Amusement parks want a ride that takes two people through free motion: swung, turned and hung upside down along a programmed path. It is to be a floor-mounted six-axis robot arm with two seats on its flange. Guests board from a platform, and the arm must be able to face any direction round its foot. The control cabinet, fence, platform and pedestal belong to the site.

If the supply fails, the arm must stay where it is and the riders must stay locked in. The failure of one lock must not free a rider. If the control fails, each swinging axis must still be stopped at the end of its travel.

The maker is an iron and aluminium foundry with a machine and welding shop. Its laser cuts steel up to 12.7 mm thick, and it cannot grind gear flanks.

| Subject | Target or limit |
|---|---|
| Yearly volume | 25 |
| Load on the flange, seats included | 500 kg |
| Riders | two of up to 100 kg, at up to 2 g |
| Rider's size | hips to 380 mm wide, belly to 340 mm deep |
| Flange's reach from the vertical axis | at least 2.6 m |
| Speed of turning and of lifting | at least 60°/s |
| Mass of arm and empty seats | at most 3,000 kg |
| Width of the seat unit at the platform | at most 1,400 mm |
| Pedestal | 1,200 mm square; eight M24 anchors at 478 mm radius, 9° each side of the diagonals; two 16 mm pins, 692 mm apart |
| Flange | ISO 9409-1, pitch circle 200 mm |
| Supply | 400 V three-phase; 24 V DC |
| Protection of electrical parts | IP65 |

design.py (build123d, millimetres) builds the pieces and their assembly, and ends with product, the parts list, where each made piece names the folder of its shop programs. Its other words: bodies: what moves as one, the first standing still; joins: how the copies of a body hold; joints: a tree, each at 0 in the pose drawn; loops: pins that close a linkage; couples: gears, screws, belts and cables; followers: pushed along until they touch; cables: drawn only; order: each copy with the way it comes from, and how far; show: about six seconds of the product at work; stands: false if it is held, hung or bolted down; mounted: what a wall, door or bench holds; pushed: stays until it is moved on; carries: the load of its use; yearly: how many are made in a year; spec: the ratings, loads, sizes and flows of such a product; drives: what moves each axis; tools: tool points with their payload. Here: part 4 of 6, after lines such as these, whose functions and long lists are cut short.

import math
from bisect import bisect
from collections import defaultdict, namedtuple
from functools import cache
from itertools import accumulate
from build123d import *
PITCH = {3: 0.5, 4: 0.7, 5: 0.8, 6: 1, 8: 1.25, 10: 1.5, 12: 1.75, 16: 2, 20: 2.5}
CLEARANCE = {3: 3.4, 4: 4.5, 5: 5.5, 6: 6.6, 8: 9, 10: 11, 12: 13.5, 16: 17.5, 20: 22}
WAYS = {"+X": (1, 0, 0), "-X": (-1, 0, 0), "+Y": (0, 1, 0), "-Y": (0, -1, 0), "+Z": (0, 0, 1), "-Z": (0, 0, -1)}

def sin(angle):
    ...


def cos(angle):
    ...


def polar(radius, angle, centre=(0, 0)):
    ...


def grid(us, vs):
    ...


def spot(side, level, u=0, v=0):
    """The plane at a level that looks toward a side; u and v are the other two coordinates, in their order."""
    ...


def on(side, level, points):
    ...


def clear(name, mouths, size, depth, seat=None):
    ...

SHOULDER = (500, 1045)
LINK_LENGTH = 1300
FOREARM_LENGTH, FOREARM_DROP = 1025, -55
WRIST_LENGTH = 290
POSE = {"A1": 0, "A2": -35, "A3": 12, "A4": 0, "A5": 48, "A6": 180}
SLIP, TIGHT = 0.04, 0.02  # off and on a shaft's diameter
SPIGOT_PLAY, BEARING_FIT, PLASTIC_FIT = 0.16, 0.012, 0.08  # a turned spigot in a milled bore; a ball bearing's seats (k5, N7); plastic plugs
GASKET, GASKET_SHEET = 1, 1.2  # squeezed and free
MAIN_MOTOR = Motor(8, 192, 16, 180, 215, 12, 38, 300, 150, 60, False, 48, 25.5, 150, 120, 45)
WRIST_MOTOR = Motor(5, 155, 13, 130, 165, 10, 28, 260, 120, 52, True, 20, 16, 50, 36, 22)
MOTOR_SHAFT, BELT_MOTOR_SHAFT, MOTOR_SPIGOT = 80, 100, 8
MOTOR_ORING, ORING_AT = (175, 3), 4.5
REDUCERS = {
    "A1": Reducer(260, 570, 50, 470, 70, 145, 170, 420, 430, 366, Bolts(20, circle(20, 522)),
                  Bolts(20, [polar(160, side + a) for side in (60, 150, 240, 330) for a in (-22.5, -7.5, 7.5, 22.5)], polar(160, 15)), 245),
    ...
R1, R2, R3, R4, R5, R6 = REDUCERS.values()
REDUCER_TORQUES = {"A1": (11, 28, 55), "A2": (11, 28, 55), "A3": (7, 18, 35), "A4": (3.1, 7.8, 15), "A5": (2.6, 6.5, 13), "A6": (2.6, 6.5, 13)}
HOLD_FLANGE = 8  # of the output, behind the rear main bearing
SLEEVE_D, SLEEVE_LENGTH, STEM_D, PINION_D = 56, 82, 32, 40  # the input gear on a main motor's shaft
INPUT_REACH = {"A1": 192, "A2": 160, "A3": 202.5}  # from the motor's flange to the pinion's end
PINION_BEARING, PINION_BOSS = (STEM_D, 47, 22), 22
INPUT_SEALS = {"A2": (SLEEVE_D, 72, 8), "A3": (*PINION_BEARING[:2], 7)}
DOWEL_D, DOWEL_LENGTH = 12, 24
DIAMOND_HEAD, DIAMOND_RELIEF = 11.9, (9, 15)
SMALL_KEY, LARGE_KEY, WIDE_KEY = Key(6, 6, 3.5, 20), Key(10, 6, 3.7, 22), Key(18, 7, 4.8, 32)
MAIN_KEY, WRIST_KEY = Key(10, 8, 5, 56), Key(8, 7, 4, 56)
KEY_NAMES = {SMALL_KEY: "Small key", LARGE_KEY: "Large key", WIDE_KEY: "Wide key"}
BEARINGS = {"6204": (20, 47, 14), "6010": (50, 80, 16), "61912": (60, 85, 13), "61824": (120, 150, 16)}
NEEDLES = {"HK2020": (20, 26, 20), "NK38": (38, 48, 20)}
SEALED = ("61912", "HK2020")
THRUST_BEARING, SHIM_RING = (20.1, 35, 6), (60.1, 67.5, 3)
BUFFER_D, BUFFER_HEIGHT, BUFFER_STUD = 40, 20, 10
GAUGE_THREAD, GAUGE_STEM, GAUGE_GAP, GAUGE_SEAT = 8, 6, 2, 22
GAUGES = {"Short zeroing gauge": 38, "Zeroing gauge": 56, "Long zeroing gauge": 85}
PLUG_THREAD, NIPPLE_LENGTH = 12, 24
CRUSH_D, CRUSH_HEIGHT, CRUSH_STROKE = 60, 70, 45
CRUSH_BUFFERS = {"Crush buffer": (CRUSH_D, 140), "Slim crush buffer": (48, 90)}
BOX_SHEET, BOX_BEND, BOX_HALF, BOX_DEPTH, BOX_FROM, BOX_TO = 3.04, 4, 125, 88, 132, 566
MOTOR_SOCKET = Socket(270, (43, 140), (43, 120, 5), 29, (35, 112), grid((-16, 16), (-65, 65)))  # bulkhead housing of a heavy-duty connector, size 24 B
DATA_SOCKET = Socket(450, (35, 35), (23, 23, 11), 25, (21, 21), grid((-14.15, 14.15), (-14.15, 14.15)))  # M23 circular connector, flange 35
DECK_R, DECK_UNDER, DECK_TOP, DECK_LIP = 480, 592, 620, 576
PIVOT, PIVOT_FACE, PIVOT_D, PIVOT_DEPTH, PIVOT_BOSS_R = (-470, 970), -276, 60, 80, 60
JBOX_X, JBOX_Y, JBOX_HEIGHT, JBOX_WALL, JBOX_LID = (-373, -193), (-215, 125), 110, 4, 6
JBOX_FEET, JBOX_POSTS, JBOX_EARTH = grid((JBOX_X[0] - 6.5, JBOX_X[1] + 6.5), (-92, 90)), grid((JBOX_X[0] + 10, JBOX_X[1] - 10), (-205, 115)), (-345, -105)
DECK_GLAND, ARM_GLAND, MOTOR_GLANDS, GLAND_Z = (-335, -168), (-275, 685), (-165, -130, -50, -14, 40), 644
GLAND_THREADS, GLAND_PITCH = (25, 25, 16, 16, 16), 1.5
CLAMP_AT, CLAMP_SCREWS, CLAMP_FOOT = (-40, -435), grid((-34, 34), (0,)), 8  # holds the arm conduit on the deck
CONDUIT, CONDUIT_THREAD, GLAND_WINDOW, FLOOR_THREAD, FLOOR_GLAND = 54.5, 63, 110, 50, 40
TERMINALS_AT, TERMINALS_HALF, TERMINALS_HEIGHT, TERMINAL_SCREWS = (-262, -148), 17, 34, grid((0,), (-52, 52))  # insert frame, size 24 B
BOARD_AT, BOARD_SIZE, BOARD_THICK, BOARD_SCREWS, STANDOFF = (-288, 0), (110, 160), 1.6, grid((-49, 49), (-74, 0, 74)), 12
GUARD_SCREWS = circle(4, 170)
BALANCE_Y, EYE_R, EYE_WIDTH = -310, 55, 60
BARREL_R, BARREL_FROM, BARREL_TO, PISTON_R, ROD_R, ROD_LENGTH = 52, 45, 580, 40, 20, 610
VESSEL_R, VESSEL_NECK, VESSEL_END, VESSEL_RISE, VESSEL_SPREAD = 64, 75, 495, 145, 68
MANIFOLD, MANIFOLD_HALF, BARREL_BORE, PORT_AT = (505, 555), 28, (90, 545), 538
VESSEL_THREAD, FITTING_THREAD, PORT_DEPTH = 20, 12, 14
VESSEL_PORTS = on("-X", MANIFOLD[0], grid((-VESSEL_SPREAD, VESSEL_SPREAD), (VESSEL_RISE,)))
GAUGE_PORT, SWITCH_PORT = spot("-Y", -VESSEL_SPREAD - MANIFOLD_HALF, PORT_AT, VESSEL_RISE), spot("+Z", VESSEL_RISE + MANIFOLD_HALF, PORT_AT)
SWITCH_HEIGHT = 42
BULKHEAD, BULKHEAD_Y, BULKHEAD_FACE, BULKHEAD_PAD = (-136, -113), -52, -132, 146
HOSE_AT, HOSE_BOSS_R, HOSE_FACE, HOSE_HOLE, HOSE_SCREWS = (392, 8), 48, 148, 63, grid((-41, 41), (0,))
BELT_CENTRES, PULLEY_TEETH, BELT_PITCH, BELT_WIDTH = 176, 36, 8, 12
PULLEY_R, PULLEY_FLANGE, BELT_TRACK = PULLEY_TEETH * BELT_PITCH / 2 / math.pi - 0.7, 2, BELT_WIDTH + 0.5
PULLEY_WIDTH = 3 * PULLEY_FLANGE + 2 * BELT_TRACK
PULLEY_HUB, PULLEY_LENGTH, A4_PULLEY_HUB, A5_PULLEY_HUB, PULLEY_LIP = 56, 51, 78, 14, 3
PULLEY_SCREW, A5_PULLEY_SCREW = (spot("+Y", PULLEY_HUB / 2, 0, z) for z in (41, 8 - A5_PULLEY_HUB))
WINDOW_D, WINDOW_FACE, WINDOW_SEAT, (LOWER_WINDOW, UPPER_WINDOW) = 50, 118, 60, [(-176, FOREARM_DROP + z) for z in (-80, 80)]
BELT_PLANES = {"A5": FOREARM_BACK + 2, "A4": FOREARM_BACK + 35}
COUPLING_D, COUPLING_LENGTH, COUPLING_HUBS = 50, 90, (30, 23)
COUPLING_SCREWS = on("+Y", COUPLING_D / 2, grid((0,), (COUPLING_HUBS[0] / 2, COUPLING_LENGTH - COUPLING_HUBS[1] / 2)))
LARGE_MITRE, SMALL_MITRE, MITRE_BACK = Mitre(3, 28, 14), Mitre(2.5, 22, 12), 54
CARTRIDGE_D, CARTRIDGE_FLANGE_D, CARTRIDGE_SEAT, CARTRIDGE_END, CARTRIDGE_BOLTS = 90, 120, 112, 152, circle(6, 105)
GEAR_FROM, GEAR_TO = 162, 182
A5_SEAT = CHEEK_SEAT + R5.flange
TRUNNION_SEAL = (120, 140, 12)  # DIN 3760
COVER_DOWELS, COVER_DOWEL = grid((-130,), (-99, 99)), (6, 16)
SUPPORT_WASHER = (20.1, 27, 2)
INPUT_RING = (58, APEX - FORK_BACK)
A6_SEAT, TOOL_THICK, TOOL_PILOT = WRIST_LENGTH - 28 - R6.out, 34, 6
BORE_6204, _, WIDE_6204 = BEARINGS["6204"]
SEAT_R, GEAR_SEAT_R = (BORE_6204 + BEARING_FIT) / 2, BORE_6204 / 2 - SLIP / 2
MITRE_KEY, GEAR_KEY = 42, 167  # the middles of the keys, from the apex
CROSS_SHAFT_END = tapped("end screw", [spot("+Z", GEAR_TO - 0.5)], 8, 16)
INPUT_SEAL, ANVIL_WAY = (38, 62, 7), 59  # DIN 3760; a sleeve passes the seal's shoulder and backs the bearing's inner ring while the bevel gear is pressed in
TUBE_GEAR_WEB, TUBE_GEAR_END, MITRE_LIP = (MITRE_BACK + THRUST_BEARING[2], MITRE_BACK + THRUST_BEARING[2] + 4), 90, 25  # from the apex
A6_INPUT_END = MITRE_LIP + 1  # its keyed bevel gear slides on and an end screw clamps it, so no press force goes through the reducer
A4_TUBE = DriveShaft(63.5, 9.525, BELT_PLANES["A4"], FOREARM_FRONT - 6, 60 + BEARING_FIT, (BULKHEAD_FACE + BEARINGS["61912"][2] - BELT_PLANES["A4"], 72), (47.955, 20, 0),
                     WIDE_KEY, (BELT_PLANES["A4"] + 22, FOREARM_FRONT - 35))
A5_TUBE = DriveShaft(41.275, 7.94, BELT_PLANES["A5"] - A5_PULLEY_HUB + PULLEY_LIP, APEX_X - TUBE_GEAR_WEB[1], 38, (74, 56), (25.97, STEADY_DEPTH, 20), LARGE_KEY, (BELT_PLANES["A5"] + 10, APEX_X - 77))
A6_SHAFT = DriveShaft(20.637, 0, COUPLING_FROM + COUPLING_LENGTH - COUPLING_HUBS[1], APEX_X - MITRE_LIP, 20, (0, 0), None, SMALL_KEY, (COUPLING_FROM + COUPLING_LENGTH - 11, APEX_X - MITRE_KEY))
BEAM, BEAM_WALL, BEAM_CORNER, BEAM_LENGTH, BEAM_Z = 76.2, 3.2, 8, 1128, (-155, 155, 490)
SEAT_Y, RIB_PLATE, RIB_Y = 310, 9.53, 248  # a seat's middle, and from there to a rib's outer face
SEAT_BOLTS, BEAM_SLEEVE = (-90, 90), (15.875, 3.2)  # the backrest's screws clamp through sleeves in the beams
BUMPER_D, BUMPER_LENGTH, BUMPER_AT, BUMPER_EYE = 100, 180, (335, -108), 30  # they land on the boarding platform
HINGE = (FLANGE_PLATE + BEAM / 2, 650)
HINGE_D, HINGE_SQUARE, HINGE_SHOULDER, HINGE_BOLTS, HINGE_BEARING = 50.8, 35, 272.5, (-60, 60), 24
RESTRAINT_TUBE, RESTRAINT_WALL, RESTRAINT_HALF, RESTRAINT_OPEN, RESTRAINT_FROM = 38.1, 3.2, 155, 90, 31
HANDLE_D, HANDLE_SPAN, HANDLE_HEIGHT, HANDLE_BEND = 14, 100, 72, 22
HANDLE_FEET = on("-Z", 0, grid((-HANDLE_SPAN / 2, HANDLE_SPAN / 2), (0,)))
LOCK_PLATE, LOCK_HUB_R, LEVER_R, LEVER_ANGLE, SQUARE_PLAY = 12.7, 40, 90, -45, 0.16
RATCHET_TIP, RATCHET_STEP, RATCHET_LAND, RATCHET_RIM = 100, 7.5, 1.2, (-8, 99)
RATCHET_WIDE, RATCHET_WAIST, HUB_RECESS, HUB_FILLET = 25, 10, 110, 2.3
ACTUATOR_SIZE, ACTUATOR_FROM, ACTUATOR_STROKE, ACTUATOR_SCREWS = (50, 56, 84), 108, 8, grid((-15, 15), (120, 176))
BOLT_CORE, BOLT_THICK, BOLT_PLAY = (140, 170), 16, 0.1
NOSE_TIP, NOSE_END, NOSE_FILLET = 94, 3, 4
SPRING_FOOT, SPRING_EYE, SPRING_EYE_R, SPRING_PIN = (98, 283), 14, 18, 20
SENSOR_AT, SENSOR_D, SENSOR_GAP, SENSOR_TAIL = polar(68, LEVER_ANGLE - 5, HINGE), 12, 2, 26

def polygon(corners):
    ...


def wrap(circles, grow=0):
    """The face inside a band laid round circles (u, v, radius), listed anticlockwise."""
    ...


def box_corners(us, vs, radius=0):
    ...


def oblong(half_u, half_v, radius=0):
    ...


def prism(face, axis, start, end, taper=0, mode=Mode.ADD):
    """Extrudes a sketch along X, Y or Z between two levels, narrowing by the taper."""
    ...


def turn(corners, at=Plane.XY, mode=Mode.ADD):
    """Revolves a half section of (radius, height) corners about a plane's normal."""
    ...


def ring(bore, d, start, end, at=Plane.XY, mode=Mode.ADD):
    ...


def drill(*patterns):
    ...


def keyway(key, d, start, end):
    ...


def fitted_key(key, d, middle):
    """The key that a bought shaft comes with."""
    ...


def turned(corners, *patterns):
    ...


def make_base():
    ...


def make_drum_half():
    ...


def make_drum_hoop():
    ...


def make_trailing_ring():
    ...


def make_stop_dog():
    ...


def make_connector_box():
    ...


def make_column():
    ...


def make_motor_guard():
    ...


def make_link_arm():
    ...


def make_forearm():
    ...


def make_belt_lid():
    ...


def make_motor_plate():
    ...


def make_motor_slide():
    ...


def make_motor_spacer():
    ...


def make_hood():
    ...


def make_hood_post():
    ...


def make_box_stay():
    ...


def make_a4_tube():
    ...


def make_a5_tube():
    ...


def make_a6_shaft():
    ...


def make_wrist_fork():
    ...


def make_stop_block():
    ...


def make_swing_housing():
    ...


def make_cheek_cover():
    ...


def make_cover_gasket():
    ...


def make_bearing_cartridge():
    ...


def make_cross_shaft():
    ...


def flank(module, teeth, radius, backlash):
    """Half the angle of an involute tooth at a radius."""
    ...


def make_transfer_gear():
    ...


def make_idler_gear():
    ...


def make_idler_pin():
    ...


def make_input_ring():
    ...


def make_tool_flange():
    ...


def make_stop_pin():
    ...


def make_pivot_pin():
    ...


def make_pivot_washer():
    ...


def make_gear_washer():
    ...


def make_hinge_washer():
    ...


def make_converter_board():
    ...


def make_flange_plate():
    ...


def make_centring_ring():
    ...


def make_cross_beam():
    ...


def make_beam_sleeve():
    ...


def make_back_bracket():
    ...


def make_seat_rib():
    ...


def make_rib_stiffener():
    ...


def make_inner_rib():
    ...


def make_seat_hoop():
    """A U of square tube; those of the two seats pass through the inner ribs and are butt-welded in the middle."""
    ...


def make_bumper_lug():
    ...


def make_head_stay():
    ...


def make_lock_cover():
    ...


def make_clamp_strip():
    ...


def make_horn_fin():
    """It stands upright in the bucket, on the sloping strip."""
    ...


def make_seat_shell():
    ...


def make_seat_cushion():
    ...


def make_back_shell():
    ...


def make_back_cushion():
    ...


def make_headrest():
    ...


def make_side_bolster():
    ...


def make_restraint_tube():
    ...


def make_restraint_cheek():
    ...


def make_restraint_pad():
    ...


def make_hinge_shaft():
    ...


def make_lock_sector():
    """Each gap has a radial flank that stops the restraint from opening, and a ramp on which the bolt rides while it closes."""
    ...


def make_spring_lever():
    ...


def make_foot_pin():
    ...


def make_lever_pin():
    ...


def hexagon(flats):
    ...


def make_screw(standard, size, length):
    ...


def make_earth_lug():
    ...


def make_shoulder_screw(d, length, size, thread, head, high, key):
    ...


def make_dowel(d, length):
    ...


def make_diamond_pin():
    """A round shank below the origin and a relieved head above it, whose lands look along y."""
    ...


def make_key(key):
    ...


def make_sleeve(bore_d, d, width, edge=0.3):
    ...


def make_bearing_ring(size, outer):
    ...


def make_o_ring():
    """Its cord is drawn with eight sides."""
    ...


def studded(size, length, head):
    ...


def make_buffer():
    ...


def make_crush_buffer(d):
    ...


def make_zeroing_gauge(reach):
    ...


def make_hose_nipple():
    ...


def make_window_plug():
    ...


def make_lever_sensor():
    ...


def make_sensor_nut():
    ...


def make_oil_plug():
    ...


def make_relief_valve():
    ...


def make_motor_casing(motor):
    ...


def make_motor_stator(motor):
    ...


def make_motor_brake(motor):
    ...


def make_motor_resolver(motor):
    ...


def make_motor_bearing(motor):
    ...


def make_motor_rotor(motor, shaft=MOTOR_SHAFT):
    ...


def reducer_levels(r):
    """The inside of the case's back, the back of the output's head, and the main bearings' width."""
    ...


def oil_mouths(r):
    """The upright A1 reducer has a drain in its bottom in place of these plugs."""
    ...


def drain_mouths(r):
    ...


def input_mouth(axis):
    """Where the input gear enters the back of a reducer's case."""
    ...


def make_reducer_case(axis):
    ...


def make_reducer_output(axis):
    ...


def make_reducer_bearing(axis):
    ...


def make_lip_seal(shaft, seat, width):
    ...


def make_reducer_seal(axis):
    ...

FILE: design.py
def make_reducer_input(axis):
    with BuildPart() as shaft:
        if axis in INPUT_REACH:
            start, end, reach, pinion = MOTOR_SPIGOT + 2, MOTOR_SPIGOT + 2 + SLEEVE_LENGTH, INPUT_REACH[axis], 20 if axis == "A3" else 45
            turn([(MAIN_MOTOR.shaft / 2, start, -1), (SLEEVE_D / 2, start), (SLEEVE_D / 2, end, -2), (STEM_D / 2, end), (STEM_D / 2, reach - pinion), (PINION_D / 2, reach - pinion),
                  (PINION_D / 2, reach, -1), (0, reach), (0, MOTOR_SHAFT + 2), (MAIN_MOTOR.shaft / 2, MOTOR_SHAFT + 2)])
            keyway(MAIN_KEY, MAIN_MOTOR.shaft, start, MOTOR_SHAFT + 2)
        elif axis == "A4":
            turn([(A4_TUBE.ground / 2 + SLIP / 2, -R4.back - 5, -1), (35, -R4.back - 5), (35, 12.05 - R4.back), (38, 12.05 - R4.back), (38, -4.05),
                  (A4_TUBE.ground / 2 + SLIP / 2, -4.05)])
            keyway(A4_TUBE.key, A4_TUBE.ground, -R4.back - 5, 0)
        elif axis == "A5":
            turn([(0, A5_SEAT - 62), (13.5, A5_SEAT - 62), (13.5, CARTRIDGE_END), (GEAR_SEAT_R, CARTRIDGE_END), (GEAR_SEAT_R, GEAR_TO - 0.5, -1), (0, GEAR_TO - 0.5)])
            ring(0, 36, A5_SEAT - 39.95, A5_SEAT - 20.05)
            fitted_key(SMALL_KEY, BORE_6204, GEAR_KEY)
            ring(0, 8, GEAR_TO - 16.5, GEAR_TO, mode=Mode.SUBTRACT)
        else:
            turn([(0, A6_INPUT_END), (GEAR_SEAT_R, A6_INPUT_END, -1), (GEAR_SEAT_R, MITRE_BACK), (13.5, MITRE_BACK), (13.5, A6_SEAT - 2), (0, A6_SEAT - 2)])
            fitted_key(SMALL_KEY, BORE_6204, MITRE_KEY)
            ring(0, 8, A6_INPUT_END, A6_INPUT_END + 16, mode=Mode.SUBTRACT)
    return shaft.part


def mitre_toe(mitre):
    """From a bevel gear's apex to the face at its small end."""
    cone = mitre.module * mitre.teeth / 2 / sin(45)
    return (cone + 1.25 * mitre.module) * sin(45) * (cone - mitre.face) / cone


def make_mitre_gear(mitre, on_tube=False):
    """A straight bevel gear for shafts at right angles, with its apex at the origin and its back toward +z."""
    module, teeth, face = mitre
    cone = module * teeth / 2 / sin(45)
    shrink, root = (cone - face) / cone, cone - 1.25 * module
    back = lambda radius, angle: Vector(radius * cos(angle) * sin(45), radius * sin(angle), (2 * cone - radius * cos(angle)) * sin(45))
    outer = (root * sin(45), (2 * cone - root) * sin(45))
    inner, shoulder = (outer[0] * shrink, mitre_toe(mitre)), outer[1] + 3
    if on_tube:
        seat, (front, floor) = A5_TUBE.ground / 2 - TIGHT / 2, TUBE_GEAR_WEB
        hub = [(29, shoulder), (29, INPUT_RING[0]), (25, INPUT_RING[0]), (25, TUBE_GEAR_END, -1), (seat, TUBE_GEAR_END, -0.5), (seat, floor), (11, floor), (11, front), (22, front), (22, inner[1])]
    else:
        seat = BORE_6204 / 2 - TIGHT / 2
        lip = [(seat, MITRE_LIP), (7, MITRE_LIP), (7, inner[1])] if inner[1] < MITRE_LIP else [(seat, inner[1])]
        hub = [(18, shoulder), (18, MITRE_BACK - 2), (13.5, MITRE_BACK - 2), (13.5, MITRE_BACK), (seat, MITRE_BACK, -0.5), *lip]
    radii = (root - 0.6, cone - 0.2 * module, cone + module)
    corners = [[back(r, way * flank(module, teeth / cos(45), max(r, cone * cos(20)), 0.3)) for r in radii] for way in (-1, 1)]
    ends = [Wire([Edge.make_three_point_arc(*(p * f for p in corners[0])), Edge.make_line(corners[0][2] * f, corners[1][2] * f),
                  Edge.make_three_point_arc(*(p * f for p in corners[1][::-1])), Edge.make_line(corners[1][0] * f, corners[0][0] * f)]) for f in (shrink + 0.01, 0.99)]
    tooth = Solid.make_loft(ends, ruled=True)
    with BuildPart() as gear:
        turn([inner, outer, (outer[0] - 3, shoulder), *hub])
        with PolarLocations(0, teeth):
            add(tooth)
        keyway(*((A5_TUBE.key, A5_TUBE.ground, TUBE_GEAR_WEB[1], TUBE_GEAR_END) if on_tube else (SMALL_KEY, BORE_6204, MITRE_LIP, MITRE_BACK)))
    return gear.part


def pulley_rim(flanged):
    """Two tracks of teeth; the shafts' pulleys have three flanges, and the motors' none, so that they slide into their belts."""
    ring(0, 2 * PULLEY_R, 0, PULLEY_WIDTH)
    for k in range(PULLEY_TEETH):
        ring(0, 5, 0, PULLEY_WIDTH, spot("+Z", 0, *polar(PULLEY_R - 0.9, 360 * k / PULLEY_TEETH)), Mode.SUBTRACT)
    for k in range(3 * flanged):
        ring(0, 2 * PULLEY_R + 7, k * (PULLEY_FLANGE + BELT_TRACK), k * (PULLEY_FLANGE + BELT_TRACK) + PULLEY_FLANGE)


def make_motor_pulley():
    with BuildPart() as pulley:
        pulley_rim(False)
        ring(0, PULLEY_HUB, 0, PULLEY_LENGTH)
        ring(0, WRIST_MOTOR.shaft + TIGHT, 0, PULLEY_LENGTH, mode=Mode.SUBTRACT)
        ring(0, 8, -PULLEY_HUB / 2, 0, PULLEY_SCREW, Mode.SUBTRACT)
        keyway(WRIST_KEY, WRIST_MOTOR.shaft, 0, PULLEY_LENGTH)
    return pulley.part


def make_a4_pulley():
    length = BULKHEAD_FACE - BELT_PLANES["A4"] - SHIM_RING[2]
    with BuildPart() as pulley:
        pulley_rim(True)
        ring(0, A4_PULLEY_HUB, 0, length)
        ring(0, A4_TUBE.ground - TIGHT, 0, length, mode=Mode.SUBTRACT)
        keyway(A4_TUBE.key, A4_TUBE.ground, 0, length)
    return pulley.part


def make_a5_pulley():
    with BuildPart() as pulley:
        pulley_rim(True)
        ring(0, PULLEY_HUB, -A5_PULLEY_HUB, 0)
        ring(0, 22, -A5_PULLEY_HUB, 0, mode=Mode.SUBTRACT)
        ring(0, A5_TUBE.ground + TIGHT, PULLEY_LIP - A5_PULLEY_HUB, PULLEY_WIDTH, mode=Mode.SUBTRACT)
        ring(0, 6, -PULLEY_HUB / 2, 0, A5_PULLEY_SCREW, Mode.SUBTRACT)
        keyway(A5_TUBE.key, A5_TUBE.ground, PULLEY_LIP - A5_PULLEY_HUB, PULLEY_WIDTH)
    return pulley.part


def make_belt():
    wheels = [(0, 0, PULLEY_R), (BELT_CENTRES, 0, PULLEY_R)]
    with BuildPart() as belt:
        prism(wrap(wheels, 2.4), "Z", 0, BELT_WIDTH)
        prism(wrap(wheels), "Z", 0, BELT_WIDTH, mode=Mode.SUBTRACT)
    return belt.part


def make_coupling():
    (rear, front), r = (COUPLING_HUBS[0], COUPLING_LENGTH - COUPLING_HUBS[1]), COUPLING_D / 2
    motor_side, shaft_side = (WRIST_MOTOR.shaft + TIGHT) / 2, (A6_SHAFT.ground + TIGHT) / 2
    with BuildPart() as coupling:
        turn([(motor_side, 0, -1), (r, 0, -1), (r, COUPLING_LENGTH, -1), (shaft_side, COUPLING_LENGTH, -1), (shaft_side, front), (19, front), (19, rear), (motor_side, rear)])
        for z in range(rear + 3, front - 3, 6):
            ring(COUPLING_D - 8, COUPLING_D, z, z + 3, mode=Mode.SUBTRACT)
        for mouth in COUPLING_SCREWS:
            ring(0, 8, -r, 0, mouth, Mode.SUBTRACT)
        keyway(WRIST_KEY, WRIST_MOTOR.shaft, 0, rear)
        keyway(SMALL_KEY, A6_SHAFT.ground, front, COUPLING_LENGTH)
    return coupling.part


def eye(radius, width, pin):
    turn([(pin / 2, -width / 2), (radius, -width / 2, -width / 12), (radius, width / 2, -width / 12), (pin / 2, width / 2)], spot("+Y", 0))

def make_balance_barrel():
    half, wide = MANIFOLD_HALF, VESSEL_SPREAD + MANIFOLD_HALF
    tee = [(half, 30), (half, VESSEL_RISE - half), (wide, VESSEL_RISE - half, 6), (wide, VESSEL_RISE + half, 6)]
    with BuildPart() as barrel:
        eye(EYE_R, EYE_WIDTH, PIVOT_D)
        turn([(0, BARREL_FROM), (28, BARREL_FROM), (28, 66), (BARREL_R, 72), (BARREL_R, 100), (BARREL_R - 4, 100), (BARREL_R - 4, MANIFOLD[0]), (BARREL_R, MANIFOLD[0]),
              (BARREL_R, BARREL_TO, -5), (0, BARREL_TO)], spot("+X", 0))
        prism(polygon(tee + [(-y, *rest) for y, *rest in tee[::-1]]), "X", *MANIFOLD)
        ring(0, 2 * PISTON_R, *BARREL_BORE, spot("+X", 0), Mode.SUBTRACT)
        ring(0, 2 * ROD_R + 0.06, BARREL_BORE[1], BARREL_TO, spot("+X", 0), Mode.SUBTRACT)
        ring(0, 9.5, 0, VESSEL_RISE + half, spot("+Z", 0, PORT_AT), Mode.SUBTRACT)
        ring(0, 10, -wide, VESSEL_SPREAD + 8, spot("+Y", 0, PORT_AT, VESSEL_RISE), Mode.SUBTRACT)
        for mouth in VESSEL_PORTS:
            ring(0, 9, MANIFOLD[0] - PORT_AT, 0, mouth, Mode.SUBTRACT)
            ring(0, VESSEL_THREAD, -PORT_DEPTH, 0, mouth, Mode.SUBTRACT)
        for mouth in (GAUGE_PORT, SWITCH_PORT):
            ring(0, FITTING_THREAD, -PORT_DEPTH, 0, mouth, Mode.SUBTRACT)
    return barrel.part


def make_balance_rod():
    with BuildPart() as rod:
        eye(EYE_R, EYE_WIDTH, PIVOT_D)
        turn([(0, -ROD_LENGTH), (PISTON_R - SLIP, -ROD_LENGTH, -1), (PISTON_R - SLIP, 40 - ROD_LENGTH, -1), (ROD_R, 40 - ROD_LENGTH), (ROD_R, -105), (27, -105, -2),
              (27, -44), (0, -44)], spot("+X", 0))
    return rod.part


def make_accumulator():
    r, wall = VESSEL_R, 7
    with BuildPart() as vessel:
        turn([(0, VESSEL_END), (r, VESSEL_END, r), (r, VESSEL_NECK, r), (0, VESSEL_NECK)])
        turn([(0, VESSEL_END + 22), (13, VESSEL_END + 22, -2), (13, VESSEL_END - wall), (0, VESSEL_END - wall)])
        turn([(0, VESSEL_NECK + wall), (19, VESSEL_NECK + wall), (19, 0), (VESSEL_THREAD / 2, 0), (VESSEL_THREAD / 2, -12, -1), (0, -12)])
        turn([(0, -12), (4.5, -12), (4.5, VESSEL_NECK + 2 * wall), (r - wall, VESSEL_NECK + 2 * wall, -38), (r - wall, VESSEL_END - 2 * wall, -38), (0, VESSEL_END - 2 * wall)], mode=Mode.SUBTRACT)
    return vessel.part


def make_pressure_gauge():
    return studded(FITTING_THREAD, 12, [(9, 0), (9, 14), (31.5, 14, -2), (31.5, 42, -1), (28, 42), (28, 40), (0, 40)])


def make_pressure_switch():
    return studded(FITTING_THREAD, 12, [(14, 0), (14, 28, -2), (9, 28), (9, SWITCH_HEIGHT, -1), (0, SWITCH_HEIGHT)])


def make_panel_socket(socket):
    wide, high, corner = socket.shell
    with BuildPart() as body_:
        prism(oblong(socket.flange[0] / 2, socket.flange[1] / 2, 3), "Z", 0, 7)
        prism(oblong(wide / 2, high / 2, corner), "Z", 7, socket.depth)
        prism(oblong(socket.window[0] / 2 - 1, socket.window[1] / 2 - 1, 4), "Z", -BOX_SHEET - 6, 0)
        prism(oblong(wide / 2 - 3, high / 2 - 3, corner - 3), "Z", 10, socket.depth, mode=Mode.SUBTRACT)
        for point in socket.screws:
            ring(0, 4, 0, 7, spot("+Z", 0, *point), Mode.SUBTRACT)
    return body_.part


EARTH_BOSS = spot("+Z", JBOX_WALL + 15, *JBOX_EARTH)
CONDUIT_PORT = spot("-Y", JBOX_Y[0], ARM_GLAND[0], ARM_GLAND[1] - DECK_TOP)
GLAND_PORTS = [*zip(GLAND_THREADS, on("+X", JBOX_X[1], grid(MOTOR_GLANDS, (GLAND_Z - DECK_TOP,)))), (FLOOR_THREAD, spot("+Z", JBOX_WALL, *DECK_GLAND)), (CONDUIT_THREAD, CONDUIT_PORT)]


def box_walls():
    return polygon(box_corners(JBOX_X, JBOX_Y, 10))


def standoffs():
    return [(x + u, y + v) for (x, y), screws in ((BOARD_AT, BOARD_SCREWS), (TERMINALS_AT, TERMINAL_SCREWS)) for u, v in screws]


def make_junction_box():
    inside = [(low + JBOX_WALL, high - JBOX_WALL) for low, high in (JBOX_X, JBOX_Y)]
    with BuildPart() as box:
        prism(box_walls(), "Z", 0, JBOX_HEIGHT)
        for ends in zip(JBOX_FEET[:2], JBOX_FEET[2:]):
            prism(wrap([(*end, 9) for end in ends]), "Z", 0, JBOX_WALL)
        prism(polygon(box_corners(*inside, 6)), "Z", JBOX_WALL, JBOX_HEIGHT, mode=Mode.SUBTRACT)
        for point in JBOX_POSTS:
            ring(0, 16, 0, JBOX_HEIGHT, spot("+Z", 0, *point))
            ring(0, 6, JBOX_HEIGHT - 14, JBOX_HEIGHT, spot("+Z", 0, *point), Mode.SUBTRACT)
        for point in standoffs():
            ring(3, 7, JBOX_WALL, JBOX_WALL + STANDOFF, spot("+Z", 0, *point))
        ring(8, 16, JBOX_WALL, EARTH_BOSS.origin.Z, spot("+Z", 0, *JBOX_EARTH))
        for point in JBOX_FEET:
            ring(0, CLEARANCE[6], 0, JBOX_WALL, spot("+Z", 0, *point), Mode.SUBTRACT)
        for d, mouth in GLAND_PORTS:
            ring(0, d, -JBOX_WALL, 0, mouth, Mode.SUBTRACT)
    return box.part


def make_junction_gasket():
    with BuildPart() as gasket:
        add(make_junction_box().moved(Pos(0, 0, GASKET_SHEET - JBOX_HEIGHT)))
        split(bisect_by=Plane.XY)
    return gasket.part


def make_junction_lid():
    with BuildPart() as lid:
        prism(box_walls(), "Z", 0, JBOX_LID)
        chamfer(lid.edges().group_by(Axis.Z)[-1], 1.5)
        for point in JBOX_POSTS:
            ring(0, CLEARANCE[6], 0, JBOX_LID, spot("+Z", 0, *point), Mode.SUBTRACT)
    return lid.part


def make_terminal_block():
    with BuildPart() as block:
        prism(oblong(TERMINALS_HALF, 46), "Z", 0, TERMINALS_HEIGHT)
        prism(oblong(TERMINALS_HALF, 55.5, 3), "Z", 0, 4)
        for point in TERMINAL_SCREWS:
            ring(0, CLEARANCE[3], 0, 4, spot("+Z", 0, *point), Mode.SUBTRACT)
        for k in range(-2, 3):
            prism(Pos(0, 14.6 * k) * oblong(TERMINALS_HALF, 0.5), "Z", TERMINALS_HEIGHT - 8, TERMINALS_HEIGHT, mode=Mode.SUBTRACT)
    return block.part


def make_gland(size, cable, shank, head, flats):
    with BuildPart() as gland:
        prism(hexagon(flats), "Z", 0, 5)
        prism(hexagon(flats), "Z", 0.45 * head, 0.8 * head)
        turn([(0, -shank), (size / 2, -shank, -0.5), (size / 2, 5), (size / 2 + 1, 5), (size / 2 + 1, head, -2), (0, head)])
        ring(0, cable + 0.2, -shank, head, mode=Mode.SUBTRACT)
    return gland.part


def make_conduit_holder():
    r = CONDUIT / 2 + 0.1
    with BuildPart() as holder:
        turn([(r, -12), (HOSE_HOLE / 2 - 0.2, -12, -1), (HOSE_HOLE / 2 - 0.2, 0), (HOSE_BOSS_R - 1, 0), (HOSE_BOSS_R - 1, 4), (r + 7, 4), (r + 7, 9, -2), (r, 9)])
        drill(clear("screws", on("+Z", 4, HOSE_SCREWS), 5, 4))
    return holder.part


def make_conduit_clamp():
    height, r = ARM_GLAND[1] - DECK_TOP, CONDUIT / 2 + 7
    with BuildPart() as clamp:
        prism(oblong(45, 20, 5), "Z", 0, CLAMP_FOOT)
        prism(polygon([(-18, 1), (18, 1), (r + 1, height - 15), (r + 1, height + r, r - 4), (-r - 1, height + r, r - 4), (-r - 1, height - 15)]), "X", -15, 15)
        ring(0, CONDUIT + 0.2, -15, 15, spot("+X", 0, 0, height), Mode.SUBTRACT)
        drill(clear("screws", on("+Z", CLAMP_FOOT, CLAMP_SCREWS), 8, CLAMP_FOOT))
    return clamp.part


def make_beam_cap():
    inside = BEAM / 2 - BEAM_WALL + PLASTIC_FIT / 2
    with BuildPart() as cap:
        prism(oblong(BEAM / 2, BEAM / 2, BEAM_CORNER), "Z", 0, 4)
        prism(oblong(inside, inside, BEAM_CORNER - BEAM_WALL), "Z", -16, 0)
        prism(oblong(inside - 2.5, inside - 2.5, 2), "Z", -16, 0, mode=Mode.SUBTRACT)
    return cap.part


def make_flange_bearing():
    with BuildPart() as bearing:
        prism(wrap([(0, HINGE_BOLTS[0], 15), (0, 0, 38), (0, HINGE_BOLTS[1], 15), (0, 0, 38)]), "Z", 0, 16)
        turn([(0, 0), (35, 0), (35, HINGE_BEARING, -2), (0, HINGE_BEARING)])
        ring(0, HINGE_D + 0.1, 0, HINGE_BEARING, mode=Mode.SUBTRACT)
        for z in HINGE_BOLTS:
            ring(0, 12, 0, 16, spot("+Z", 0, 0, z), Mode.SUBTRACT)
    return bearing.part


BOLT_OUT = HINGE_SHOULDER + LOCK_PLATE / 2 - RIB_Y


def make_bolt_actuator():
    wide, deep, high = ACTUATOR_SIZE
    along = spot("+Y", 0, 0, BOLT_OUT)
    with BuildPart() as actuator:
        prism(polygon(box_corners((-wide / 2, wide / 2), (0, deep), 3)), "Y", ACTUATOR_FROM, ACTUATOR_FROM + high)
        prism(Pos(0, BOLT_OUT) * oblong((BOLT_THICK + BOLT_PLAY) / 2, (RATCHET_WIDE + BOLT_PLAY) / 2), "Y", ACTUATOR_FROM, BOLT_CORE[0] + ACTUATOR_STROKE + 1, mode=Mode.SUBTRACT)
        ring(0, 24.1, BOLT_CORE[0], BOLT_CORE[1] + ACTUATOR_STROKE, along, Mode.SUBTRACT)
        for point in ACTUATOR_SCREWS:
            ring(0, 8, 0, 15, spot("+Z", 0, *point), Mode.SUBTRACT)
    return actuator.part


def make_lock_bolt():
    half, shoulder = BOLT_THICK / 2, RATCHET_TIP + NOSE_FILLET
    nose = [(-half, NOSE_TIP + half - NOSE_END), (-NOSE_END, NOSE_TIP), (-BOLT_PLAY, NOSE_TIP), (-BOLT_PLAY, shoulder, NOSE_FILLET), (half, shoulder)]
    with BuildPart() as bolt:
        prism(polygon([*nose, (half, BOLT_CORE[0]), (-half, BOLT_CORE[0])]), "Z", -RATCHET_WIDE / 2, RATCHET_WIDE / 2)
        ring(0, 24, *BOLT_CORE, spot("+Y", 0))
    return bolt.part


def spring_length(opened):
    return math.dist(polar(LEVER_R, LEVER_ANGLE + opened, HINGE), SPRING_FOOT)


def make_gas_spring_barrel():
    with BuildPart() as barrel:
        eye(SPRING_EYE_R, SPRING_EYE, SPRING_PIN)
        turn([(0, 14), (6, 14), (6, 72), (20, 72, -3), (20, 275, -2), (0, 275)], spot("+X", 0))
        ring(0, 32, spring_length(0) - 215, spring_length(RESTRAINT_OPEN) - 195, spot("+X", 0), Mode.SUBTRACT)
        ring(0, 12.06, 200, 275, spot("+X", 0), Mode.SUBTRACT)
    return barrel.part


def make_gas_spring_rod():
    with BuildPart() as rod:
        eye(SPRING_EYE_R, SPRING_EYE, SPRING_PIN)
        turn([(0, -215), (15.97, -215), (15.97, -195), (6, -195), (6, -14), (0, -14)], spot("+X", 0))
    return rod.part


def make_grab_handle():
    with BuildPart() as handle:
        with BuildLine() as path:
            FilletPolyline(*((x * HANDLE_SPAN / 2, 0, z) for x, z in ((-1, 0), (-1, HANDLE_HEIGHT), (1, HANDLE_HEIGHT), (1, 0))), radius=HANDLE_BEND)
        with BuildSketch(spot("+Z", 0, -HANDLE_SPAN / 2)):
            Circle(HANDLE_D / 2)
        sweep(path=path.wire())
        for mouth in HANDLE_FEET:
            ring(0, 6, -16, 0, mouth, Mode.SUBTRACT)
    return handle.part


def make_bumper():
    return turned([(5, 0), (20, 0), (20, 4), (BUMPER_D / 2, 4, -6), (BUMPER_D / 2, BUMPER_LENGTH - 4, -6), (20, BUMPER_LENGTH - 4), (20, BUMPER_LENGTH), (5, BUMPER_LENGTH)])


def make_docking_socket():
    with BuildPart() as socket:
        prism(oblong(22, SEAT_BOLTS[1] + 18, 10), "Z", 0, 16)
        prism(oblong(28, 48, 8), "Z", 16, 85, 3)
        for y in SEAT_BOLTS:
            ring(0, 8, 0, 16, spot("+Z", 0, 0, y), Mode.SUBTRACT)
    return socket.part


# ---------------------------------------------------------------- the pieces' list
ORANGE, BLACK, SILVER = "#f7850f paint", "#17171b paint", "#b4b2b0 paint"
IRON, CAST_ALUMINIUM, STRUCTURAL, SHEET, TEMPERED = "ductile iron", "aluminium A356", "structural steel S355", "steel DC01", "alloy steel 42CrMo4"
CASE_STEEL = "case-hardening steel 16MnCr5"
pieces, makers = {}, {}


def made(name, maker, material, finish):
    pieces[name], makers[name] = {"folder": name.lower().replace(" ", "_"), "material": material, "finish": finish}, maker


def bought(name, what, maker, *sizes, finish="steel", material="steel", **more):
    pieces[name], makers[name] = {"bought": what, "finish": finish, "material": material, **more}, lambda: maker(*sizes)
    return name


def thread(male, size, mouth, depth, pitch=None):
    return {"male": male, "d": size, "pitch": pitch or PITCH[size], "from": list(mouth.origin), "to": list(mouth.origin - mouth.z_dir * depth)}


def stud(size, length):
    return [thread(True, size, Plane.XY, length)]


def taps(size, mouths, depth):
    return [thread(False, size, mouth, depth) for mouth in mouths]


made("Base", make_base, IRON, ORANGE)
made("Drum half", make_drum_half, SHEET, BLACK)
made("Drum hoop", make_drum_hoop, STRUCTURAL, "zinc steel")
made("Box stay", make_box_stay, "aluminium 6061-T6", "aluminium")
made("Trailing ring", make_trailing_ring, STRUCTURAL, "zinc steel")
made("Stop dog", make_stop_dog, STRUCTURAL, "zinc steel")
made("Connector box", make_connector_box, SHEET, ORANGE)
made("Column", make_column, IRON, ORANGE)
made("Motor guard", make_motor_guard, SHEET, BLACK)
made("Link arm", make_link_arm, IRON, ORANGE)
made("Forearm", make_forearm, CAST_ALUMINIUM, ORANGE)
made("Belt lid", make_belt_lid, "aluminium 6061-T6", ORANGE)
made("Motor plate", make_motor_plate, "aluminium 6061-T6", ORANGE)
made("Motor spacer", make_motor_spacer, "aluminium 6061-T6", BLACK)
made("Motor slide", make_motor_slide, STRUCTURAL, "zinc steel")
made("Hood", make_hood, "HDPE", "#2b2d35 plastic")
made("Hood post", make_hood_post, "aluminium 6061-T6", "aluminium")
made("A4 tube", make_a4_tube, TEMPERED, "steel")
made("A5 tube", make_a5_tube, "steel C45", "steel")
made("A6 shaft", make_a6_shaft, "hardened shaft steel", "steel")
made("Wrist fork", make_wrist_fork, IRON, ORANGE)
made("Stop block", make_stop_block, STRUCTURAL, BLACK)
made("Swing housing", make_swing_housing, IRON, ORANGE)
made("Cheek cover", make_cheek_cover, CAST_ALUMINIUM, ORANGE)
made("Cover gasket", make_cover_gasket, "rubber NBR", "black rubber")
made("Bearing cartridge", make_bearing_cartridge, "steel C45", "steel")
made("Cross shaft", make_cross_shaft, TEMPERED, "steel")
made("Transfer gear", make_transfer_gear, CASE_STEEL, "steel")
made("Idler gear", make_idler_gear, CASE_STEEL, "steel")
made("Idler pin", make_idler_pin, TEMPERED, "steel")
made("Input ring", make_input_ring, "steel C45", "steel")
made("Tool flange", make_tool_flange, TEMPERED, "blackened steel")
made("Stop pin", make_stop_pin, TEMPERED, "blackened steel")
made("Pivot pin", make_pivot_pin, TEMPERED, "steel")
made("Pivot washer", make_pivot_washer, STRUCTURAL, "zinc steel")
made("Gear washer", make_gear_washer, STRUCTURAL, "zinc steel")
made("Hinge washer", make_hinge_washer, STRUCTURAL, "zinc steel")
made("Converter board", make_converter_board, "FR4", "green")
made("Flange plate", make_flange_plate, STRUCTURAL, SILVER)
made("Centring ring", make_centring_ring, "steel C45", "blackened steel")
made("Cross beam", make_cross_beam, STRUCTURAL, SILVER)
made("Seat rib", make_seat_rib, STRUCTURAL, SILVER)
made("Rib stiffener", make_rib_stiffener, STRUCTURAL, SILVER)
made("Inner rib", make_inner_rib, STRUCTURAL, SILVER)
made("Lock cover", make_lock_cover, SHEET, SILVER)
made("Back bracket", make_back_bracket, STRUCTURAL, SILVER)
made("Seat hoop", make_seat_hoop, STRUCTURAL, SILVER)
made("Bumper lug", make_bumper_lug, STRUCTURAL, SILVER)
made("Head stay", make_head_stay, STRUCTURAL, SILVER)
made("Clamp strip", make_clamp_strip, STRUCTURAL, SILVER)
made("Horn fin", make_horn_fin, STRUCTURAL, SILVER)
made("Beam sleeve", make_beam_sleeve, STRUCTURAL, SILVER)
made("Seat shell", make_seat_shell, "ABS", "#968c9a plastic")
made("Back shell", make_back_shell, "ABS", "#968c9a plastic")
made("Seat cushion", make_seat_cushion, "foam", "#3a3540 plastic")
made("Back cushion", make_back_cushion, "foam", "#3a3540 plastic")
made("Headrest", make_headrest, "foam", "#2a2228 plastic")
made("Side bolster", make_side_bolster, "foam", "#f8641a plastic")
made("Restraint tube", make_restraint_tube, STRUCTURAL, SILVER)
made("Restraint cheek", make_restraint_cheek, STRUCTURAL, SILVER)
made("Restraint pad", make_restraint_pad, "foam", "#f8641a plastic")
made("Hinge shaft", make_hinge_shaft, STRUCTURAL, SILVER)
made("Lock sector", make_lock_sector, TEMPERED, "blackened steel")
made("Spring lever", make_spring_lever, TEMPERED, "blackened steel")
made("Lever pin", make_lever_pin, TEMPERED, "blackened steel")
made("Foot pin", make_foot_pin, STRUCTURAL, SILVER)

for kind, motor in (("Main", MAIN_MOTOR), ("Wrist", WRIST_MOTOR)):
    label = f"AC servo motor {motor.kw} kW, 400 V, 3000 rpm, {motor.stall} N m at rest, with 24 V brake of {motor.brake} N m, resolver and winding temperature sensor"
    guard = taps(5, on("-Z", motor.cap_length - motor.length, GUARD_SCREWS), 12) if motor is MAIN_MOTOR else []
    bought(f"{kind} motor casing", label, make_motor_casing, motor, finish=BLACK, material="aluminium", grams=round(250 * motor.kg), threads=guard)
    for part, maker, finish, share in (("stator", make_motor_stator, "copper", 360), ("rotor", make_motor_rotor, "steel", 240), ("brake", make_motor_brake, "blackened steel", 110),
                                       ("resolver", make_motor_resolver, "brass", 14), ("bearing", make_motor_bearing, "steel", 13)):
        bought(f"{kind} motor {part}", label, maker, motor, finish=finish, grams=round(share * motor.kg))
# the motors of A4 and A5 have the longer shaft, which reaches through their pulleys
bought("Belt motor rotor", label, make_motor_rotor, WRIST_MOTOR, BELT_MOTOR_SHAFT, grams=pieces["Wrist motor rotor"]["grams"])
for axis, r in REDUCERS.items():
    label = "cycloidal reducer {} mm, {}:1, {} kN m rated, {} in starts, {} in an emergency, sealed, with main bearings{} ({})".format(
        r.flange_d, r.ratio, *REDUCER_TORQUES[axis], " and centre gear" * (axis == "A3"), axis)
    tapped_face = [] if axis == "A5" else taps(r.out_bolts.size, on("+Z", r.out, r.out_bolts.points), 2.1 * r.out_bolts.size)
    end_screw = taps(8, {"A5": CROSS_SHAFT_END.mouths, "A6": [spot("-Z", A6_INPUT_END)]}.get(axis, []), 16)
    bought(f"{axis} reducer case", label, make_reducer_case, axis, finish=ORANGE, grams=380 * r.kg, threads=taps(PLUG_THREAD, oil_mouths(r), 14) + taps(PLUG_THREAD, drain_mouths(r), 12))
    bought(f"{axis} reducer output", label, make_reducer_output, axis, finish="blackened steel", grams=540 * r.kg, threads=tapped_face)
    bought(f"{axis} reducer input", label, make_reducer_input, axis, threads=end_screw)
    bought(f"{axis} main bearing", label, make_reducer_bearing, axis)
    bought(f"{axis} lip seal", label, make_reducer_seal, axis, finish="black rubber", material="rubber NBR")
    if axis in INPUT_SEALS:
        bought(f"{axis} input seal", label, make_lip_seal, *INPUT_SEALS[axis], finish="black rubber", material="rubber FKM")
    if axis == "A3":
        bought("A3 pinion bearing", label, make_sleeve, PINION_BEARING[0] + SLIP, *PINION_BEARING[1:])
for size in BEARINGS:
    for part in ("inner", "outer"):
        bought(f"Bearing {size} {part}", f"BEARING {size}" if size == "6204" else f"ball bearing {size}" + "-2RS" * (size in SEALED), make_bearing_ring, size, part == "outer")
for size, (d, big, wide) in NEEDLES.items():
    bought(f"Needle bearing {size}", f"needle bearing {size}{'-2RS' * (size in SEALED)}, {d} x {big} x {wide}", make_sleeve, d + SLIP, big, wide)
bought("Thrust bearing", "needle thrust bearing AXK 2035 with its two washers, 20 x 35 x 6", make_sleeve, *THRUST_BEARING)  # drawn as one ring
bought("Shim ring", "spacer ring 60 x 67.5 x 3", make_sleeve, *SHIM_RING)
bought("Support washer", "support washer DIN 988 20 x 27 x 2", make_sleeve, *SUPPORT_WASHER)
for key, name in KEY_NAMES.items():
    bought(name, f"parallel key DIN 6885 A {key.width} x {key.height} x {key.length}", make_key, key)
for name, mitre, on_tube in (("Small bevel gear", SMALL_MITRE, False), ("Large bevel gear", LARGE_MITRE, False), ("Tube bevel gear", LARGE_MITRE, True)):
    bought(name, f"hardened and ground mitre gear, module {mitre.module}, {mitre.teeth} teeth, bore {A5_TUBE.ground if on_tube else BORE_6204}", make_mitre_gear, mitre, on_tube)
PULLEY = f"toothed pulley {PULLEY_TEETH}-8M for two belts of {BELT_WIDTH}"
bought("A4 pulley", f"{PULLEY}, flanged, bore {A4_TUBE.ground:.0f}", make_a4_pulley)
bought("A5 pulley", f"{PULLEY}, flanged, stepped bore {A5_TUBE.ground}", make_a5_pulley, threads=taps(6, [A5_PULLEY_SCREW], (PULLEY_HUB - A5_TUBE.ground) / 2))
bought("Motor pulley", f"{PULLEY}, bore {WRIST_MOTOR.shaft}", make_motor_pulley, threads=taps(8, [PULLEY_SCREW], (PULLEY_HUB - WRIST_MOTOR.shaft) / 2))
bought("Toothed belt", f"toothed belt 8MGT-640-{BELT_WIDTH}, polyurethane with carbon cords", make_belt, finish="black rubber", material="rubber")
COUPLING_BORES = (WRIST_MOTOR.shaft, A6_SHAFT.ground)
bought("Coupling", "keyed metal bellows coupling {} / {}, 60 N m".format(*COUPLING_BORES), make_coupling,
       threads=[thread(False, 8, mouth, (COUPLING_D - d) / 2) for mouth, d in zip(COUPLING_SCREWS, COUPLING_BORES)])
bought("Trunnion seal", "radial shaft seal {} x {} x {}".format(*TRUNNION_SEAL), make_sleeve, *TRUNNION_SEAL, finish="black rubber", material="rubber NBR")
bought("Shaft seal", "radial shaft seal {} x {} x {}".format(*INPUT_SEAL), make_sleeve, *INPUT_SEAL, finish="black rubber", material="rubber NBR")

bought("Motor O-ring", "ORING {}x{}".format(*MOTOR_ORING), make_o_ring, finish="black rubber", material="rubber NBR")
bought("Dowel", f"ISO2338 {DOWEL_D}x{DOWEL_LENGTH}", make_dowel, DOWEL_D, DOWEL_LENGTH)
bought("Diamond pin", f"hardened and ground diamond dowel pin, shank {DOWEL_D} p6, head {DIAMOND_HEAD}, {DOWEL_LENGTH} long", make_diamond_pin)
bought("Cover dowel", "ISO2338 {}x{}".format(*COVER_DOWEL), make_dowel, *COVER_DOWEL)
bought("Stud", "threaded stud DIN 976 M8 x 30", make_dowel, 8, 30, finish="zinc steel", threads=[thread(True, 8, spot("+Z", 30), 30)])
bought("Hood washer", "large washer ISO 7093 M8", make_sleeve, 8.4, 24, 2, finish="zinc steel")
bought("Slide washer", "ISO7089 M10", make_sleeve, 10.5, 20, 2, finish="zinc steel")
bought("Earth lug", "crimp ring lug M8, 10 mm2, for the earth wire", make_earth_lug, finish="zinc steel", material="copper")
bought("Buffer", f"polyurethane stop buffer {BUFFER_D} x {BUFFER_HEIGHT}, M{BUFFER_STUD}", make_buffer, finish="black rubber", material="rubber", threads=stud(BUFFER_STUD, 11))
for name, (d, force) in CRUSH_BUFFERS.items():
    bought(name, f"aluminium crush buffer {d} x {CRUSH_HEIGHT}, {force} kN over {CRUSH_STROKE} mm, M{BUFFER_STUD}", make_crush_buffer, d, finish=BLACK, material="aluminium",
           grams=round(350 * (d / CRUSH_D) ** 2), threads=stud(BUFFER_STUD, 11))
for name, reach in GAUGES.items():
    bought(name, f"mastering gauge cartridge M{GAUGE_THREAD} with cap, reach {reach}", make_zeroing_gauge, reach, finish="blackened steel", threads=stud(GAUGE_THREAD, 9))
bought("Hose nipple", "hose nipple M12, for an oil hose of 12", make_hose_nipple, finish="zinc steel", threads=stud(PLUG_THREAD, 8))
bought("Window plug", f"ribbed sealing plug for a hole of {WINDOW_D}", make_window_plug, finish="black plastic", material="LDPE")  # its ribs are drawn as one tight wall
bought("Oil plug", "magnetic screw plug M12 with seal", make_oil_plug, finish="zinc steel", threads=stud(PLUG_THREAD, 8))
bought("Relief valve", "gearbox pressure relief valve M12, 0.4 bar, with cap", make_relief_valve, finish="black plastic", material="brass", grams=45, threads=stud(PLUG_THREAD, 10))
bought("Drain plug", "taper screw plug DIN 906 M12", make_screw, "DIN906", PLUG_THREAD, 10, finish="zinc steel", threads=stud(PLUG_THREAD, 10))
bought("Ring screw", "shoulder screw ISO 7379 25 x 20, M20", make_shoulder_screw, 25, 20, 20, 27, 36, 16, 12, finish="blackened steel", threads=stud(20, 27))
BALANCER = "hydropneumatic counterbalance, piston 80, rod 40, stroke 400, 150 bar, eyes with sealed bearings, two nitrogen accumulators, gauge and pressure switch"
bought("Balance barrel", BALANCER, make_balance_barrel, finish=BLACK, grams=26000,
       threads=taps(VESSEL_THREAD, VESSEL_PORTS, PORT_DEPTH) + taps(FITTING_THREAD, (GAUGE_PORT, SWITCH_PORT), PORT_DEPTH))
bought("Balance rod", BALANCER, make_balance_rod, finish="blackened steel", grams=10000)
bought("Accumulator", BALANCER, make_accumulator, finish="#221c26 paint", grams=10500, threads=stud(VESSEL_THREAD, 12))
bought("Pressure gauge", BALANCER, make_pressure_gauge, finish="stainless steel", grams=250, threads=stud(FITTING_THREAD, 12))
bought("Pressure switch", BALANCER, make_pressure_switch, finish="black plastic", grams=120, threads=stud(FITTING_THREAD, 12))
for name, what, socket in (("Motor socket", "heavy-duty connector 24 B, 6 x (3 x 40 A + 4 x 10 A) and earth, potted at the rear", MOTOR_SOCKET),
                           ("Data socket", "circular connector M23, 17 pins, potted at the rear", DATA_SOCKET)):
    bought(name, what, make_panel_socket, socket, finish="#55585c paint", material="aluminium", threads=taps(4, on("-Z", 0, socket.screws), 7))
bought("Junction box", "die-cast enclosure 340 x 180 x 110, IP65", make_junction_box, finish="#9a9c9e paint", material="aluminium",
       threads=taps(6, on("+Z", JBOX_HEIGHT, JBOX_POSTS), 14) + taps(3, on("+Z", JBOX_WALL + STANDOFF, standoffs()), STANDOFF) + taps(8, [EARTH_BOSS], 15)
       + [thread(False, d, mouth, JBOX_WALL, GLAND_PITCH) for d, mouth in GLAND_PORTS])
bought("Lid gasket", "flat gasket for the enclosure 340 x 180", make_junction_gasket, finish="black rubber", material="rubber NBR")
bought("Junction lid", "lid for the enclosure 340 x 180", make_junction_lid, finish="#9a9c9e paint", material="aluminium")
bought("Terminal block", "terminal block in a frame 24 B, 830 V, 6 x (3 x 40 A + 4 x 10 A) and earth", make_terminal_block, finish="grey plastic", material="PA6")
bought("Conduit holder", "flanged conduit holder NW 48", make_conduit_holder, finish="black plastic", material="PA6")
bought("Conduit clamp", "hinged conduit clamp NW 48 with foot", make_conduit_clamp, finish="black plastic", material="PA6")
# the gland in the box's floor has an insert with a hole for each of its two cables; it is drawn with one bore
for size, what, cable, shank, head, flats in ((16, "cable gland", 6, 8, 18, 19), (25, "cable gland", 14, 8, 22, 29), (FLOOR_THREAD, "cable gland", 38, JBOX_WALL, FLOOR_GLAND, 55),
                                              (CONDUIT_THREAD, "conduit gland NW 48,", CONDUIT, 8, 45, 70)):
    bought(f"Cable gland M{size}", f"{what} M{size} x {GLAND_PITCH} with seal, IP68", make_gland, size, cable, shank, head, flats, finish="black plastic", material="PA6",
           threads=[thread(True, size, Plane.XY, shank, GLAND_PITCH)])
bought("Beam cap", "ribbed end plug for 3 in square tube", make_beam_cap, finish="black plastic", material="HDPE")  # its ribs are drawn as one tight wall
bought("Flange bearing", "two-bolt flanged plain bearing 2 in", make_flange_bearing, finish="#6d6a68 paint", material="cast iron",
       threads=taps(12, on("-Z", 0, grid((0,), HINGE_BOLTS)), 16))
BOLT = "solenoid bolt actuator 24 V 1 A, spring-locked, hardened bolt for 15 kN, position switch, hand release"
bought("Bolt actuator", BOLT, make_bolt_actuator, finish="#4a4642 paint", grams=1600, threads=taps(8, on("-Z", 0, ACTUATOR_SCREWS), 15))
bought("Lock bolt", BOLT, make_lock_bolt)
LOCKING_SPRING = "hydraulic locking gas spring 600 N, holds 20 kN, stroke 127, with 24 V release valve and hand release"
bought("Gas spring barrel", LOCKING_SPRING, make_gas_spring_barrel, finish="#f2eef4 paint", grams=1100)
bought("Gas spring rod", LOCKING_SPRING, make_gas_spring_rod, finish="chrome")
bought("Lever sensor", "inductive safety sensor M12, 24 V, two outputs, with a lock nut", make_lever_sensor, finish="stainless steel", grams=40, threads=stud(SENSOR_D, SENSOR_TAIL))
bought("Sensor nut", "thin nut M12 of the sensor", make_sensor_nut, finish="stainless steel", threads=taps(SENSOR_D, [spot("+Z", 4)], 4))
bought("Grab handle", f"stainless bow handle {HANDLE_D} x {HANDLE_SPAN}, M6", make_grab_handle, finish="stainless steel", material="stainless steel 304", threads=taps(6, HANDLE_FEET, 16))
bought("Bumper", f"polyurethane bumper {BUMPER_D} x {BUMPER_LENGTH} on a steel core, M10", make_bumper, finish="#d9b526 plastic", material="TPU", grams=1900,
       threads=taps(10, [spot("-Z", 0), spot("+Z", BUMPER_LENGTH)], 25))
bought("Docking socket", "docking connector 24 V, 24 pins", make_docking_socket, finish="black plastic", material="PA6-GF30", threads=taps(8, on("-Z", 0, grid((0,), SEAT_BOLTS)), 16))

# ---------------------------------------------------------------- the links' frames, and the means to put pieces in them
BASE = Location(Rot(0, 0, 180))
COLUMN = BASE * Rot(0, 0, POSE["A1"])
LINK = COLUMN * Pos(SHOULDER[0], 0, SHOULDER[1]) * Rot(0, POSE["A2"], 0)
FOREARM = LINK * Pos(LINK_LENGTH, 0, 0) * Rot(0, POSE["A3"], 0)
FORK = FOREARM * Pos(FOREARM_LENGTH, 0, FOREARM_DROP) * Rot(POSE["A4"], 0, 0)
SWING = FORK * Rot(0, POSE["A5"], 0)
GONDOLA = SWING * Pos(WRIST_LENGTH, 0, 0) * Rot(POSE["A6"], 0, 0)
FLIP, SQUEEZED = Rot(180, 0, 0), Pos(0, 0, (GASKET - GASKET_SHEET) / 2)

places, bodies = defaultdict(list), defaultdict(list, base=[])
joins, joints, couples, loops, drives = [], [], [], [], []
benches = [[]]  # the order of assembly, and on top of it the group that is being built aside


def at(frame, *where):
    return frame * spot(*where).location


def point(frame, *xyz):
    return [round(v, 4) for v in (frame * Pos(*xyz)).position]


def way(frame, direction="+Z"):
    return [round(v, 6) for v in (frame * Pos(*WAYS.get(direction, direction))).position - frame.position]


def scaled(frame, direction, length):
    return [round(length * v, 4) for v in way(frame, direction)]


def copy(piece, body_name, place):
    places[piece].append(place)
    name = f"{piece}-{len(places[piece])}"
    bodies[body_name].append(name)
    return name


def step(names, coming, travel, beyond=()):
    """beyond: the further moves of a way out that turns corners."""
    way_in = {"path": [[travel * v for v in coming], *beyond]} if beyond else {"from": coming, "travel": travel}
    benches[-1].append({"put": names, **(way_in if benches[-1] else {})})


def put(piece, body_name, place, side="+Z", travel=200, **joined):
    """Adds a copy that comes from a side of its own frame; press="Shaft-1" and the like join it."""
    name = copy(piece, body_name, place)
    step([name], way(place, side), travel)
    joins.extend([name, other, how] for how, others in joined.items() for other in ([others] if isinstance(others, str) else others))
    return name


def put_each(piece, body_name, spots, travel=60, beyond=(), **joined):
    """Adds copies that come along their own axes; those that come the same way share a step."""
    by_way = defaultdict(list)
    for place in spots:
        by_way[tuple(round(v, 5) + 0.0 for v in way(place))].append(copy(piece, body_name, place))
    for coming, names in by_way.items():
        step(names, list(coming), travel, beyond)
        joins.extend([name, other, how] for name in names for how, other in joined.items())


def mouths(frame, planes):
    return [frame * mouth.location for mouth in getattr(planes, "mouths", planes)]


def screw(body_name, spots, size, length, standard="ISO4762", reach=5, beyond=()):
    """Cap screws are of grade 12.9, button screws 10.9; all go in with a medium thread locker, but for the two earth screws."""
    kind = {"ISO4762": "Cap screw", "ISO7380": "Button screw", "ISO4026": "Set screw"}[standard]
    name = bought(f"{kind} M{size}x{length}", f"{standard} M{size}x{length}", make_screw, standard, size, length, finish="blackened steel" if standard == "ISO4762" else "zinc steel")
    put_each(name, body_name, spots, length + reach, beyond)


def aside():
    benches.append([])


def bring(name, coming=None, travel=None, path=None):
    steps = benches.pop()
    benches[-1].append({"group": name, "steps": steps})
    benches[-1].append({"put": ["@" + name], **({"path": path} if path else {"from": coming, "travel": travel})})


def hinge(name, on_body, moves, place, **more):
    joints.append({"name": name, "type": "hinge", "on": on_body, "moves": moves, "at": point(place, 0, 0, 0), "axis": way(place), **more})


def turning(name, on_body, place, drive, ratio, between, **more):
    """A shaft that is a body on a hinge of its own, and follows another joint."""
    hinge(name, on_body, name, place)
    couples.append({"follows": name, "drive": drive, **({"ratio": ratio} if ratio else {}), "between": between, **more})


def dowel(body_name, place, host):
    put("Dowel", body_name, place * Pos(0, 0, -13), travel=30, press=host)


def diamond_pin(body_name, place, host, centre):
    """Its lands stand across the line to the centre that already locates the two pieces, so it leaves their distance free."""
    seen = (place.inverse() * centre).position
    put("Diamond pin", body_name, place * Rot(0, 0, math.degrees(math.atan2(seen.Y, seen.X))), travel=30, press=host)


def bearing(size, shaft_body, housing_body, place, side, travel=60):
    rings = [copy(f"Bearing {size} inner", shaft_body, place), copy(f"Bearing {size} outer", housing_body, place)]
    step(rings, way(place, side), travel)
    return rings


def key_in(key, body_name, shaft_place, d, middle, shaft):
    return put(KEY_NAMES[key], body_name, shaft_place * Pos(d / 2 - key.seat, 0, middle), "+X", 10, press=shaft)


def reducer(axis, fixed, moving, case_at, output_at, shaft, input_at):
    """The parts of a reducer, which go in as one."""
    r = REDUCERS[axis]
    rear, neck, wide = reducer_levels(r)
    seal = [copy(f"{axis} input seal", fixed, case_at * input_mouth(axis).location)] if axis in INPUT_SEALS else []
    pinion = [copy("A3 pinion bearing", fixed, case_at * input_mouth(axis).location * Pos(0, 0, INPUT_SEALS[axis][2]))] if axis == "A3" else []
    return [copy(f"{axis} reducer case", fixed, case_at), copy(f"{axis} reducer output", moving, output_at), copy(f"{axis} reducer input", shaft, input_at),
            *(copy(f"{axis} main bearing", fixed, case_at * Pos(0, 0, z)) for z in (rear + HOLD_FLANGE, neck - 1 - wide)), copy(f"{axis} lip seal", fixed, case_at * Pos(0, 0, r.front - 8)), *seal, *pinion]


def bolt_case(axis, fixed, case_at, length):
    r = REDUCERS[axis]
    screw(fixed, mouths(case_at, on("+Z", r.flange, r.case_bolts.points)), r.case_bolts.size, length)


def fit_reducer(axis, fixed, moving, case_at, output_at, shaft, input_at, length):
    """Plugs a reducer on the bench, then bolts it to its housing."""
    aside()
    step(reducer(axis, fixed, moving, case_at, output_at, shaft, input_at), None, 0)
    put_each("Oil plug", fixed, mouths(case_at, oil_mouths(REDUCERS[axis])), 15)
    put_each("Hose nipple", fixed, mouths(case_at, drain_mouths(REDUCERS[axis])), 15)
    bring(f"{axis} reducer", way(case_at), 300)
    bolt_case(axis, fixed, case_at, length)
